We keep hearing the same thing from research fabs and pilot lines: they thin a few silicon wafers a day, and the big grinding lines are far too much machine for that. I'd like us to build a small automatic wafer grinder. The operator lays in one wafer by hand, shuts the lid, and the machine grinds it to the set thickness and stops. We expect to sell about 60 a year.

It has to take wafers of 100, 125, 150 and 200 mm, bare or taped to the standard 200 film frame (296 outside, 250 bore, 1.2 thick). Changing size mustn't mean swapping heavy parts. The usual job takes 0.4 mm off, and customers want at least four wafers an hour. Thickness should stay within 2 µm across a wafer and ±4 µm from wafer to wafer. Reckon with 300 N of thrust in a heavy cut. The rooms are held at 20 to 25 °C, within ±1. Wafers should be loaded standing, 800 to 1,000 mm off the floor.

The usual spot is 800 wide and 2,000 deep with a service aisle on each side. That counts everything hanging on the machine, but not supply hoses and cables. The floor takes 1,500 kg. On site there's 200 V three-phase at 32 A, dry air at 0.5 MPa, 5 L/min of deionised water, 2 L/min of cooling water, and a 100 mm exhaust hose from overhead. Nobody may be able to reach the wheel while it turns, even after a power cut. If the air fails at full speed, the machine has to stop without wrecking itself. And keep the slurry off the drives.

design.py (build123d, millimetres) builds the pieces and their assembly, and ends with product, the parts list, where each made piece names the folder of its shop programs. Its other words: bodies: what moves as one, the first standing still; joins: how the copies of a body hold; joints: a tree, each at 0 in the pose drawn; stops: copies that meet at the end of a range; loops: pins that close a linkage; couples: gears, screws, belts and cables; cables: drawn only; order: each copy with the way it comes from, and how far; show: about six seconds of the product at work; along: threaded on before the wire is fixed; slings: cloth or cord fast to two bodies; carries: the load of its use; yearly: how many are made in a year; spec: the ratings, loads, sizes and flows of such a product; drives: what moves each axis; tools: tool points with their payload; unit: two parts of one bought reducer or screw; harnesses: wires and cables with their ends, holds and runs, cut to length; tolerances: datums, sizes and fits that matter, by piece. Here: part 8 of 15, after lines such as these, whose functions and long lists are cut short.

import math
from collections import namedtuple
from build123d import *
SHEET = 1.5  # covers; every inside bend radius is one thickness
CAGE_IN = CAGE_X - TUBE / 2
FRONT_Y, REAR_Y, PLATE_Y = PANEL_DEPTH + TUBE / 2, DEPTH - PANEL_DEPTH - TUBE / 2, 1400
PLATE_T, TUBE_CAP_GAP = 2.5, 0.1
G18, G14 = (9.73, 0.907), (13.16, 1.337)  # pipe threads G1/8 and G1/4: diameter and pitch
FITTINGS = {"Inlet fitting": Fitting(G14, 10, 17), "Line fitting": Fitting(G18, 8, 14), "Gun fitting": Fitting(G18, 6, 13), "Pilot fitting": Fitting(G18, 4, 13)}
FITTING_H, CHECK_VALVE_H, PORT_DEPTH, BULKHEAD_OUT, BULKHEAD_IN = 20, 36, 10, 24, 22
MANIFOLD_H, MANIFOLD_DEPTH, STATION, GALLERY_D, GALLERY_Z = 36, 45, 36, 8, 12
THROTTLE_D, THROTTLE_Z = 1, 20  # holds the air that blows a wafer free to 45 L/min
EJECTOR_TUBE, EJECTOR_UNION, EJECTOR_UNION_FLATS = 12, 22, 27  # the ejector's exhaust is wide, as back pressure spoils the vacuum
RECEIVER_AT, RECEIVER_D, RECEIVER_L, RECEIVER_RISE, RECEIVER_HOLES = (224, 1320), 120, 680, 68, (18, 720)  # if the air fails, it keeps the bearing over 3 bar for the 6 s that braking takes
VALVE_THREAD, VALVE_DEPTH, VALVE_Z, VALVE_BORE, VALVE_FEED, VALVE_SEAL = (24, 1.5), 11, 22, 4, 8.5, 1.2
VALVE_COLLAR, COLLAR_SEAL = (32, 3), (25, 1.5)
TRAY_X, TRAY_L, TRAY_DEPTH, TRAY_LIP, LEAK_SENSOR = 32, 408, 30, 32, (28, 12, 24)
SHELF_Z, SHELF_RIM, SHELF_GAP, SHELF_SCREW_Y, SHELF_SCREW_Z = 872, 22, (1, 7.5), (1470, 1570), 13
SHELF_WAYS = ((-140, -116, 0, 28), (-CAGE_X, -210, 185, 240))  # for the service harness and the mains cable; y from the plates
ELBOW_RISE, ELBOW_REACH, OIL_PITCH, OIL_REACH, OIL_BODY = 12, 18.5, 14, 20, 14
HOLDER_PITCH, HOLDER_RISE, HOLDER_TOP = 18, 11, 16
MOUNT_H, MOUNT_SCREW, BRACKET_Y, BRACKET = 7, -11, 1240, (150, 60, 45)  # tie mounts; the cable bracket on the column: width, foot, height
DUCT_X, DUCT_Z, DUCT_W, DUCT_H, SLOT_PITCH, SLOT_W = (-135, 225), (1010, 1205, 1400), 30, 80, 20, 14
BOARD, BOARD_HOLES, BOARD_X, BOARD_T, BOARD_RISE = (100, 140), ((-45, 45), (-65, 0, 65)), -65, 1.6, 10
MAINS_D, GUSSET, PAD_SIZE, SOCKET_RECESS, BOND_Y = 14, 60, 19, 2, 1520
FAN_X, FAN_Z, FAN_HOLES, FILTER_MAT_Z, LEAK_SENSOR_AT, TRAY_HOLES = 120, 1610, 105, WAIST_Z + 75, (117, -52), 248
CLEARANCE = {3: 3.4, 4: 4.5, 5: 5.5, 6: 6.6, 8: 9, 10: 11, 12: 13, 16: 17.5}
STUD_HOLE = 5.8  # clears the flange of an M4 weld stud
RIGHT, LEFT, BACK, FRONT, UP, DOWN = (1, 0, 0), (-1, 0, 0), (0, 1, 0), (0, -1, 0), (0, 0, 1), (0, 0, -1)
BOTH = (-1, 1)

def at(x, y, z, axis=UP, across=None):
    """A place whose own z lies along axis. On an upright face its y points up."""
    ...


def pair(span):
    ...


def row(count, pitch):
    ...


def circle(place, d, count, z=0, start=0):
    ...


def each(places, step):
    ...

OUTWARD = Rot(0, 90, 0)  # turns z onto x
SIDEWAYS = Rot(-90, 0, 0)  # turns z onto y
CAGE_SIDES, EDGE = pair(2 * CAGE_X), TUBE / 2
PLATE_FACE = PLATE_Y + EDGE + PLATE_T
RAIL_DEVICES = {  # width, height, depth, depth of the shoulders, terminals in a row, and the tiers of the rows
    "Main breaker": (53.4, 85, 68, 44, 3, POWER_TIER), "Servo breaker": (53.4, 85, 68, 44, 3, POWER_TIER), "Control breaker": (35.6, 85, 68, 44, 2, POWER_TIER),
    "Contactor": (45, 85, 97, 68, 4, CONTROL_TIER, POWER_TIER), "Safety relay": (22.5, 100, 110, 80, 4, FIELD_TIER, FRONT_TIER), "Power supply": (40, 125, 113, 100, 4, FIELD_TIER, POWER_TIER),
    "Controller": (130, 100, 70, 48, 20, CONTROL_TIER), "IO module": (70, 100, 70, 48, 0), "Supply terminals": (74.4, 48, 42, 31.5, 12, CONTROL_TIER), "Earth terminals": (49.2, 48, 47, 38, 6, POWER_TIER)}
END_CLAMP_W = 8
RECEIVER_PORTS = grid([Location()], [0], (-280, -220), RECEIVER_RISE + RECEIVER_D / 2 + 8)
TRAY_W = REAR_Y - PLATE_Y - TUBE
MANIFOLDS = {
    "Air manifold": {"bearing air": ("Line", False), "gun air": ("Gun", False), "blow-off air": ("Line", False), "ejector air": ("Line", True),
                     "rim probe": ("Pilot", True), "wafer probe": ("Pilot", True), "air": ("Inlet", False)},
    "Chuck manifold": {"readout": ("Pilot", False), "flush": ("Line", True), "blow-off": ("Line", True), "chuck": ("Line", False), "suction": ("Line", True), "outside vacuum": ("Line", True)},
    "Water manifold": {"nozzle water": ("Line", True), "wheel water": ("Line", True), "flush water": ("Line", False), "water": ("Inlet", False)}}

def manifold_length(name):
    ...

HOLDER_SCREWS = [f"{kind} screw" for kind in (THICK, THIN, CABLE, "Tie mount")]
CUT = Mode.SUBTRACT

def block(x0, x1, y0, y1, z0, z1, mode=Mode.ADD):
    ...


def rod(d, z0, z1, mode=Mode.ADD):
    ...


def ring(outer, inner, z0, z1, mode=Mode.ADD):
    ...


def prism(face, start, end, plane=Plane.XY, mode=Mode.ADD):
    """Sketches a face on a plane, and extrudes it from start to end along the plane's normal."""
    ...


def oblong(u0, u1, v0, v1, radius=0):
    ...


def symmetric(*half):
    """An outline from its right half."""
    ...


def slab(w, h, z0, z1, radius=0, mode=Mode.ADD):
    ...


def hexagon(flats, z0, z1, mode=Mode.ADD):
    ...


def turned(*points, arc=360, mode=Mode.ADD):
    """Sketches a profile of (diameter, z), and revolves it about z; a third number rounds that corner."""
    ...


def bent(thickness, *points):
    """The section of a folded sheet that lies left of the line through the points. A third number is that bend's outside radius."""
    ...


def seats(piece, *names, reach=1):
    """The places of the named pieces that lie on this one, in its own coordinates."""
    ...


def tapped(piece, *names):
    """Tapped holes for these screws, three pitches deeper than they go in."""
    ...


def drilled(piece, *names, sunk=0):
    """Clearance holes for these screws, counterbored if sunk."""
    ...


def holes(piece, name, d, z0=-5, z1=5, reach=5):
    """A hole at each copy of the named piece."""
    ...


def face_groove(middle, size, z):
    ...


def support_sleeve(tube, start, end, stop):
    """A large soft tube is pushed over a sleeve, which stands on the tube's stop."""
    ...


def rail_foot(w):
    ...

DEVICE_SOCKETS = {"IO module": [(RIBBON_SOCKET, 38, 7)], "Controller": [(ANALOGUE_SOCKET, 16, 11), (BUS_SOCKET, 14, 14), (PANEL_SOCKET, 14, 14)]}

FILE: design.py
def make_rail_device(name):
    w, h, depth, shoulder, poles, *tiers = RAIL_DEVICES[name]
    with BuildPart() as case:
        slab(w, h, 0, shoulder + 5.5)
        slab(w, 0.53 * h, 0, depth + 5.5)
        rail_foot(w)
        for tier in tiers:
            with Locations([(x, y, tier - 2) for x in row(poles, w / poles) for y in pair(h)]):  # wire entries
                Box(0.55 * w / poles, 16, min(0.55 * w / poles, 8), mode=CUT)
        for place, *size in DEVICE_SOCKETS.get(name, ()):
            with Locations(place):
                slab(*size, -SOCKET_RECESS, 0, mode=CUT)
    return case.part


def make_rail_end_clamp():
    with BuildPart() as clamp:
        slab(END_CLAMP_W, 46, 0, 24)
        rail_foot(END_CLAMP_W)
        holes("Rail end clamp", "Rail clamp screw", 4, -16, 5)
    return clamp.part


def duct_slots(length):
    return row(2 * int(length / 2 / SLOT_PITCH) - 1, SLOT_PITCH)


def make_wiring_duct(name, length):
    with BuildPart() as duct:
        slab(length, DUCT_W, 0, DUCT_H)
        slab(length, DUCT_W + 1, DUCT_H - 3, DUCT_H)  # beads for the lid
        slab(length, DUCT_W - 3, 1.5, DUCT_H, mode=CUT)
        with Locations([(x, 0) for x in duct_slots(length)]):
            slab(SLOT_W, DUCT_W + 1, 8, DUCT_H, mode=CUT)
        if name == "Upright duct":
            with Locations([(z - DUCT_Z[1], DUCT_W / 2) for z in DUCT_Z]):  # the wall is broken out where the level ducts join
                slab(DUCT_W + 6, 6, 1.5, DUCT_H, mode=CUT)
        else:
            with Locations((-1.5 * SLOT_PITCH, -DUCT_W / 2)):  # one finger is broken out for the data cable
                slab(SLOT_PITCH, 6, 8, DUCT_H, mode=CUT)
        drilled(name, "Duct screw")
    return duct.part


def make_duct_lid(length):
    y, z = DUCT_W / 2, DUCT_H
    with BuildPart() as lid:
        prism(symmetric((y + 1.7, z + 1.2), (y + 1.7, z - 5), (y + 0.7, z - 5), (y, z - 3), (y + 0.5, z - 3), (y + 0.5, z)), *pair(length), Plane.YZ)
    return lid.part


def make_interface_board():
    with BuildPart() as board:
        slab(*BOARD, 0, BOARD_T)
        drilled("Interface board", "Board screw")
    return board.part


def make_board_standoff():
    with BuildPart() as standoff:
        hexagon(5.5, 0, BOARD_RISE)
        rod(3, -5, 0)
        rod(3, 4, BOARD_RISE, CUT)
    return standoff.part


def make_cabinet_fan():
    with BuildPart() as fan:
        slab(120, 120, 0, 25, 6)
        ring(115, 44, 0, 25, CUT)
        with PolarLocations(40, 4, 45):
            slab(42, 5, 0, 4)
        with Locations(each(circle(Location(), 76, 7, 14), Rot(35, 0, 0))):  # blades
            Box(34, 24, 1.2)
        with GridLocations(FAN_HOLES, FAN_HOLES, 2, 2):
            rod(4, 0, 25, CUT)
    return fan.part


def make_vent_filter():
    with BuildPart() as mat:
        slab(236, 72, 0, 6, 3)
        slab(220, 56, 0, 2, mode=CUT)
    return mat.part


def ports_across(span, z, ys=(0,)):
    """Mouths of push-in ports on a unit's two sides, first those toward -x."""
    return [at(s * span / 2, y, z, (s, 0, 0)) for s in BOTH for y in ys]


PUMP_PORTS = [at(-102, -7, z, LEFT) for z in (40, 80)]
FILTER_PORTS, SWITCH_PORTS = ports_across(84, 41), ports_across(54, 22)
EJECTOR_PORTS = [*ports_across(100, 11), at(0, 30, 11, BACK)]  # air, exhaust and suction
OIL_PORTS = ports_across(2 * OIL_REACH, OIL_BODY / 2, row(3, OIL_PITCH))


def make_lubricator():
    with BuildPart() as pump:
        prism(oblong(-85, 85, 6, 121, 12), 12, 142, Plane.XZ)  # tank
        block(-90, 90, -12, -2, 0, 125)
        slab(215, 24, 0, 6)
        block(-38, 80, -2, 108, 8, 117)  # motor and timer
        with Locations(Pos(-62, 0, 62) * SIDEWAYS):
            rod(34, -2, 20)
        with Locations(PUMP_PORTS):
            ring(9, 4, -12, 0)
        drilled("Lubricator", "Lubricator screw")
    return pump.part


def make_filter_regulator():
    with BuildPart() as unit:
        block(-42, 42, 0, 40, 0, 3)
        slab(53, 38, 0, 68, 3)
        with Locations(Pos(0, 0, 41) * SIDEWAYS):
            turned((0, -115), (44, -115, 10), (44, 0), (38, 0), (38, 84, 3), (0, 84))  # bowl and knob
        rod(40, 68, 90)  # gauge
        with Locations(Pos(0, 0, 41) * OUTWARD):  # push-in ports for tube 10
            rod(18, -42, 42)
            rod(10, -42, 42, CUT)
            support_sleeve(10, -42, 42, 0)
        drilled("Filter regulator", "Service screw")
    return unit.part


def make_air_receiver():
    half, wall = RECEIVER_L / 2, 3
    with BuildPart() as tank:
        with GridLocations(0, RECEIVER_HOLES[1] - 80, 1, 2):  # feet
            slab(32, 104, 0, 4, 2)
        with GridLocations(0, RECEIVER_L - 120, 1, 2):  # saddles
            slab(32, 20, 4, RECEIVER_RISE)
        with Locations(RECEIVER_PORTS):
            rod(20, -12, 0)
        with Locations(Pos(0, 0, RECEIVER_RISE) * SIDEWAYS):
            for inset, mode in ((0, Mode.ADD), (wall, CUT)):
                turned((0, inset - half), (RECEIVER_D - 2 * inset, inset - half, 35 - inset), (RECEIVER_D - 2 * inset, half - inset, 35 - inset), (0, half - inset), mode=mode)
        with Locations(RECEIVER_PORTS):
            rod(G18[0], -14, 0, CUT)
        drilled("Air receiver", "Receiver screw")
    return tank.part


def make_vacuum_ejector():
    with BuildPart() as ejector:
        slab(70, 35, 0, 22, 1)
        for mouth, tube in zip(EJECTOR_PORTS, (8, EJECTOR_TUBE, 8)):
            with Locations(mouth):
                ring(tube + 6, tube, -15, 0)
                support_sleeve(tube, -15, 0, -15)
        drilled("Vacuum ejector", "Ejector screw")
    return ejector.part


def make_flow_switch():
    with BuildPart() as switch:
        block(-29, 29, -32, 0, 0, 3)
        slab(34, 30, 0, 40, 3)
        slab(30, 28, 40, 62, 2)
        with Locations(SWITCH_PORTS):
            rod(15, -12, 0)
            rod(8, -27, 0, CUT)
        drilled("Flow switch", "Service screw")
    return switch.part


def manifold(name):
    length = manifold_length(name)
    with BuildPart() as bar:
        slab(length, MANIFOLD_H, 0, MANIFOLD_DEPTH)
        holes(name, "Gallery plug", GALLERY_D, 25 - length, 0)
        for x, (use, (kind, switched)) in zip(row(len(MANIFOLDS[name]), STATION), MANIFOLDS[name].items()):
            throttled = use == "blow-off air"
            with Locations((x, 0)):
                rod(FITTINGS[f"{kind} fitting"].thread[0], MANIFOLD_DEPTH - PORT_DEPTH, MANIFOLD_DEPTH, CUT)
                rod(7 if kind == "Inlet" else 6, VALVE_Z - VALVE_BORE / 2 - 0.5 if switched else THROTTLE_Z if throttled else GALLERY_Z, MANIFOLD_DEPTH, CUT)
                if throttled:
                    rod(THROTTLE_D, GALLERY_Z, THROTTLE_Z, CUT)
        with Locations(seats(name, "Air valve", "Water valve")):  # the seat leads to the port, the hole beside it to the gallery
            rod(VALVE_THREAD[0], -VALVE_DEPTH, 0, CUT)
            with Locations((0, 0), (0, VALVE_FEED)):
                rod(VALVE_BORE, -MANIFOLD_H / 2, 0, CUT)
        with Locations(seats(name, "Gallery plug", "Pressure switch")):
            rod(G18[0], -PORT_DEPTH, 0, CUT)
            rod(VALVE_BORE, -MANIFOLD_H / 2, 0, CUT)
        drilled(name, "Manifold screw")
    return bar.part


def make_air_manifold():
    return manifold("Air manifold")


def make_chuck_manifold():
    return manifold("Chuck manifold")


def make_water_manifold():
    return manifold("Water manifold")


def make_drip_tray():  # under the valves and unions
    y = TRAY_W / 2
    with BuildPart() as tray:
        prism(bent(SHEET, (-y - TRAY_LIP, -SHEET), (-y, -SHEET), (-y, -TRAY_DEPTH), (y, -TRAY_DEPTH), (y, -SHEET), (y + TRAY_LIP, -SHEET)), *pair(TRAY_L), Plane.YZ)
        drilled("Drip tray", "Tray screw")
    return tray.part


def make_tray_end():
    with BuildPart() as end:
        prism(oblong(*pair(TRAY_W), -TRAY_DEPTH, -SHEET, 2 * SHEET), *pair(SHEET), Plane.YZ)
    return end.part


def make_splash_shelf():  # parts the water hoses from the live bay over them
    front, back = SHELF_GAP[0], REAR_Y - EDGE - PLATE_FACE - SHELF_GAP[1]
    with BuildPart() as shelf:
        prism(bent(SHEET, (-CAGE_IN, SHELF_RIM), (-CAGE_IN, 0), (CAGE_IN, 0), (CAGE_IN, SHELF_RIM)), -back, -front, Plane.XZ)
        for way in SHELF_WAYS:
            prism(oblong(*way, 1), 0, SHELF_RIM, mode=CUT)
        drilled("Splash shelf", "Shelf screw")
    return shelf.part


def make_leak_sensor():
    d, height, reach = LEAK_SENSOR
    with BuildPart() as sensor:
        prism(oblong(-7, 7, -reach, 7, 3), 0, 3)
        rod(STUD_HOLE, 0, 3, CUT)
        with Locations((0, -reach)):
            rod(d, 0, height)
    return sensor.part


def make_cartridge_valve():
    with BuildPart() as valve:
        turned((0, 0.5 - VALVE_DEPTH), (10, 0.5 - VALVE_DEPTH), (10, -6), (VALVE_THREAD[0], -6), (VALVE_THREAD[0], 0), (0, 0))
        rod(8.2, -VALVE_DEPTH, VALVE_SEAL - VALVE_DEPTH, CUT)  # an O-ring in its nose parts the port from the gallery
        hexagon(27, 0, 8)
        rod(VALVE_COLLAR[0], 0, VALVE_COLLAR[1])
        face_groove(sum(COLLAR_SEAL), (2, VALVE_SEAL), VALVE_SEAL)  # a second one, under its collar, seals the thread
        rod(28, 8, 46)  # coil
        hexagon(14, 46, 52)
    return valve.part


def make_pressure_switch():
    with BuildPart() as switch:
        rod(G18[0], -6, 0)
        hexagon(19, 0, 10)
        turned((0, 10), (19, 10), (19, 48, 2), (0, 48))
    return switch.part


def make_gallery_plug():
    with BuildPart() as plug:
        turned((0, -6), (G18[0], -6), (G18[0], 0), (14, 0), (14, 3), (0, 3))
        hexagon(5, -2, 3, CUT)
    return plug.part


def make_oil_distributor():
    with BuildPart() as distributor:
        slab(16, 62, 0, OIL_BODY, 2)
        with Locations(OIL_PORTS):
            ring(9, 4, 8 - OIL_REACH, 0)
        drilled("Oil distributor", "Distributor screw")
    return distributor.part


ELBOW_PORT = at(ELBOW_REACH, 0, ELBOW_RISE, RIGHT)


def make_oil_elbow():
    with BuildPart() as elbow:
        rod(6, -5, 0)
        hexagon(8, 0, 4)
        rod(8, 4, ELBOW_RISE + 5)
        with Locations(ELBOW_PORT):
            rod(9, -ELBOW_REACH, 0)
            rod(4, -ELBOW_REACH, 0, CUT)
        rod(2.8, -5, ELBOW_RISE, CUT)
    return elbow.part


def make_cable_bracket():
    wide, foot, high = BRACKET
    with BuildPart() as bracket:
        prism(bent(PLATE_T, (0, high), (0, 0), (foot, 0)), *pair(wide), Plane.YZ)
        drilled("Cable bracket", "Cable bracket screw")
        tapped("Cable bracket", *HOLDER_SCREWS)
    return bracket.part


def tie_bridge():
    slab(12, 9, 3, MOUNT_H)
    slab(12, 5.5, 3, MOUNT_H - 2, mode=CUT)


def make_tie_mount():
    with BuildPart() as mount:
        prism(oblong(-7, 7, MOUNT_SCREW - 5, 5, 1), 0, 3)
        tie_bridge()
        with Locations((0, MOUNT_SCREW)):
            rod(CLEARANCE[4], 0, 3, CUT)
    return mount.part


def make_tie_pad():
    with BuildPart() as pad:
        slab(PAD_SIZE, PAD_SIZE, 0, 3)
        tie_bridge()
    return pad.part


def make_twin_holder(tube):
    with BuildPart() as holder:
        slab(2 * HOLDER_PITCH - 4, 12, 0, HOLDER_TOP, 1)
        with Locations([Pos(x, 0, HOLDER_RISE) * SIDEWAYS for x in pair(HOLDER_PITCH)]):
            rod(tube, -6, 6, CUT)
            block(-0.35 * tube, 0.35 * tube, -HOLDER_TOP, 0, -6, 6, CUT)  # the tube snaps in here
        rod(CLEARANCE[4], 0, HOLDER_TOP, CUT)
    return holder.part


# ---------------------------------------------------------------- assembly

# A bought part that serves in several places is one line of the parts list
SHARED = {
    **{part.capitalize(): (f"Y {part}", f"Z {part}")
       for part in ("rail screw", "block screw", "housing screw", "support screw", "fixed support", "thrust bearings", "free support", "tail bearing", "lock nut", "oil elbow")},
    "Axis screw": ("Y nut screw", "Z nut screw", "Z motor screw", "Y bracket screw", "Belt tension screw"),
    "Holder screw": ("Hose holder screw", "Tube holder screw", "Cable holder screw"),
    "Plate screw": ("Roof screw", "Electrical plate screw", "Service plate screw", "Utility plate screw", "Tray screw"),
    "Device screw": ("Door switch screw", "Service screw", "Drive screw"),
    "Button screw": ("Guard screw", "Spigot screw", "Fan screw", "Tie mount screw"),
    "Duct and rail screw": ("DIN rail screw", "Duct screw"),
    "Wet screw": ("Outer bellows screw", "Wiper screw", "Curtain screw"),
    "Short wet screw": ("Inner bellows screw", "Chamber screw"),
    "Weld stud": ("Window stud", "Lid switch stud", "Gun clip stud", "Tray stud"),
    "Stud nut": ("Window nut", "Lid switch nut", "Gun clip nut", "Leak sensor nut"),
    "Panel nut M12": ("Key plug nut", "Flowmeter nut"),
    "Panel nut M16": ("Door lock nut", "Lamp nut"),
    "Panel nut M22": ("Tower nut", "Switch nut"),
    "Push-in fitting": ("Line fitting", "Receiver fitting"),
}
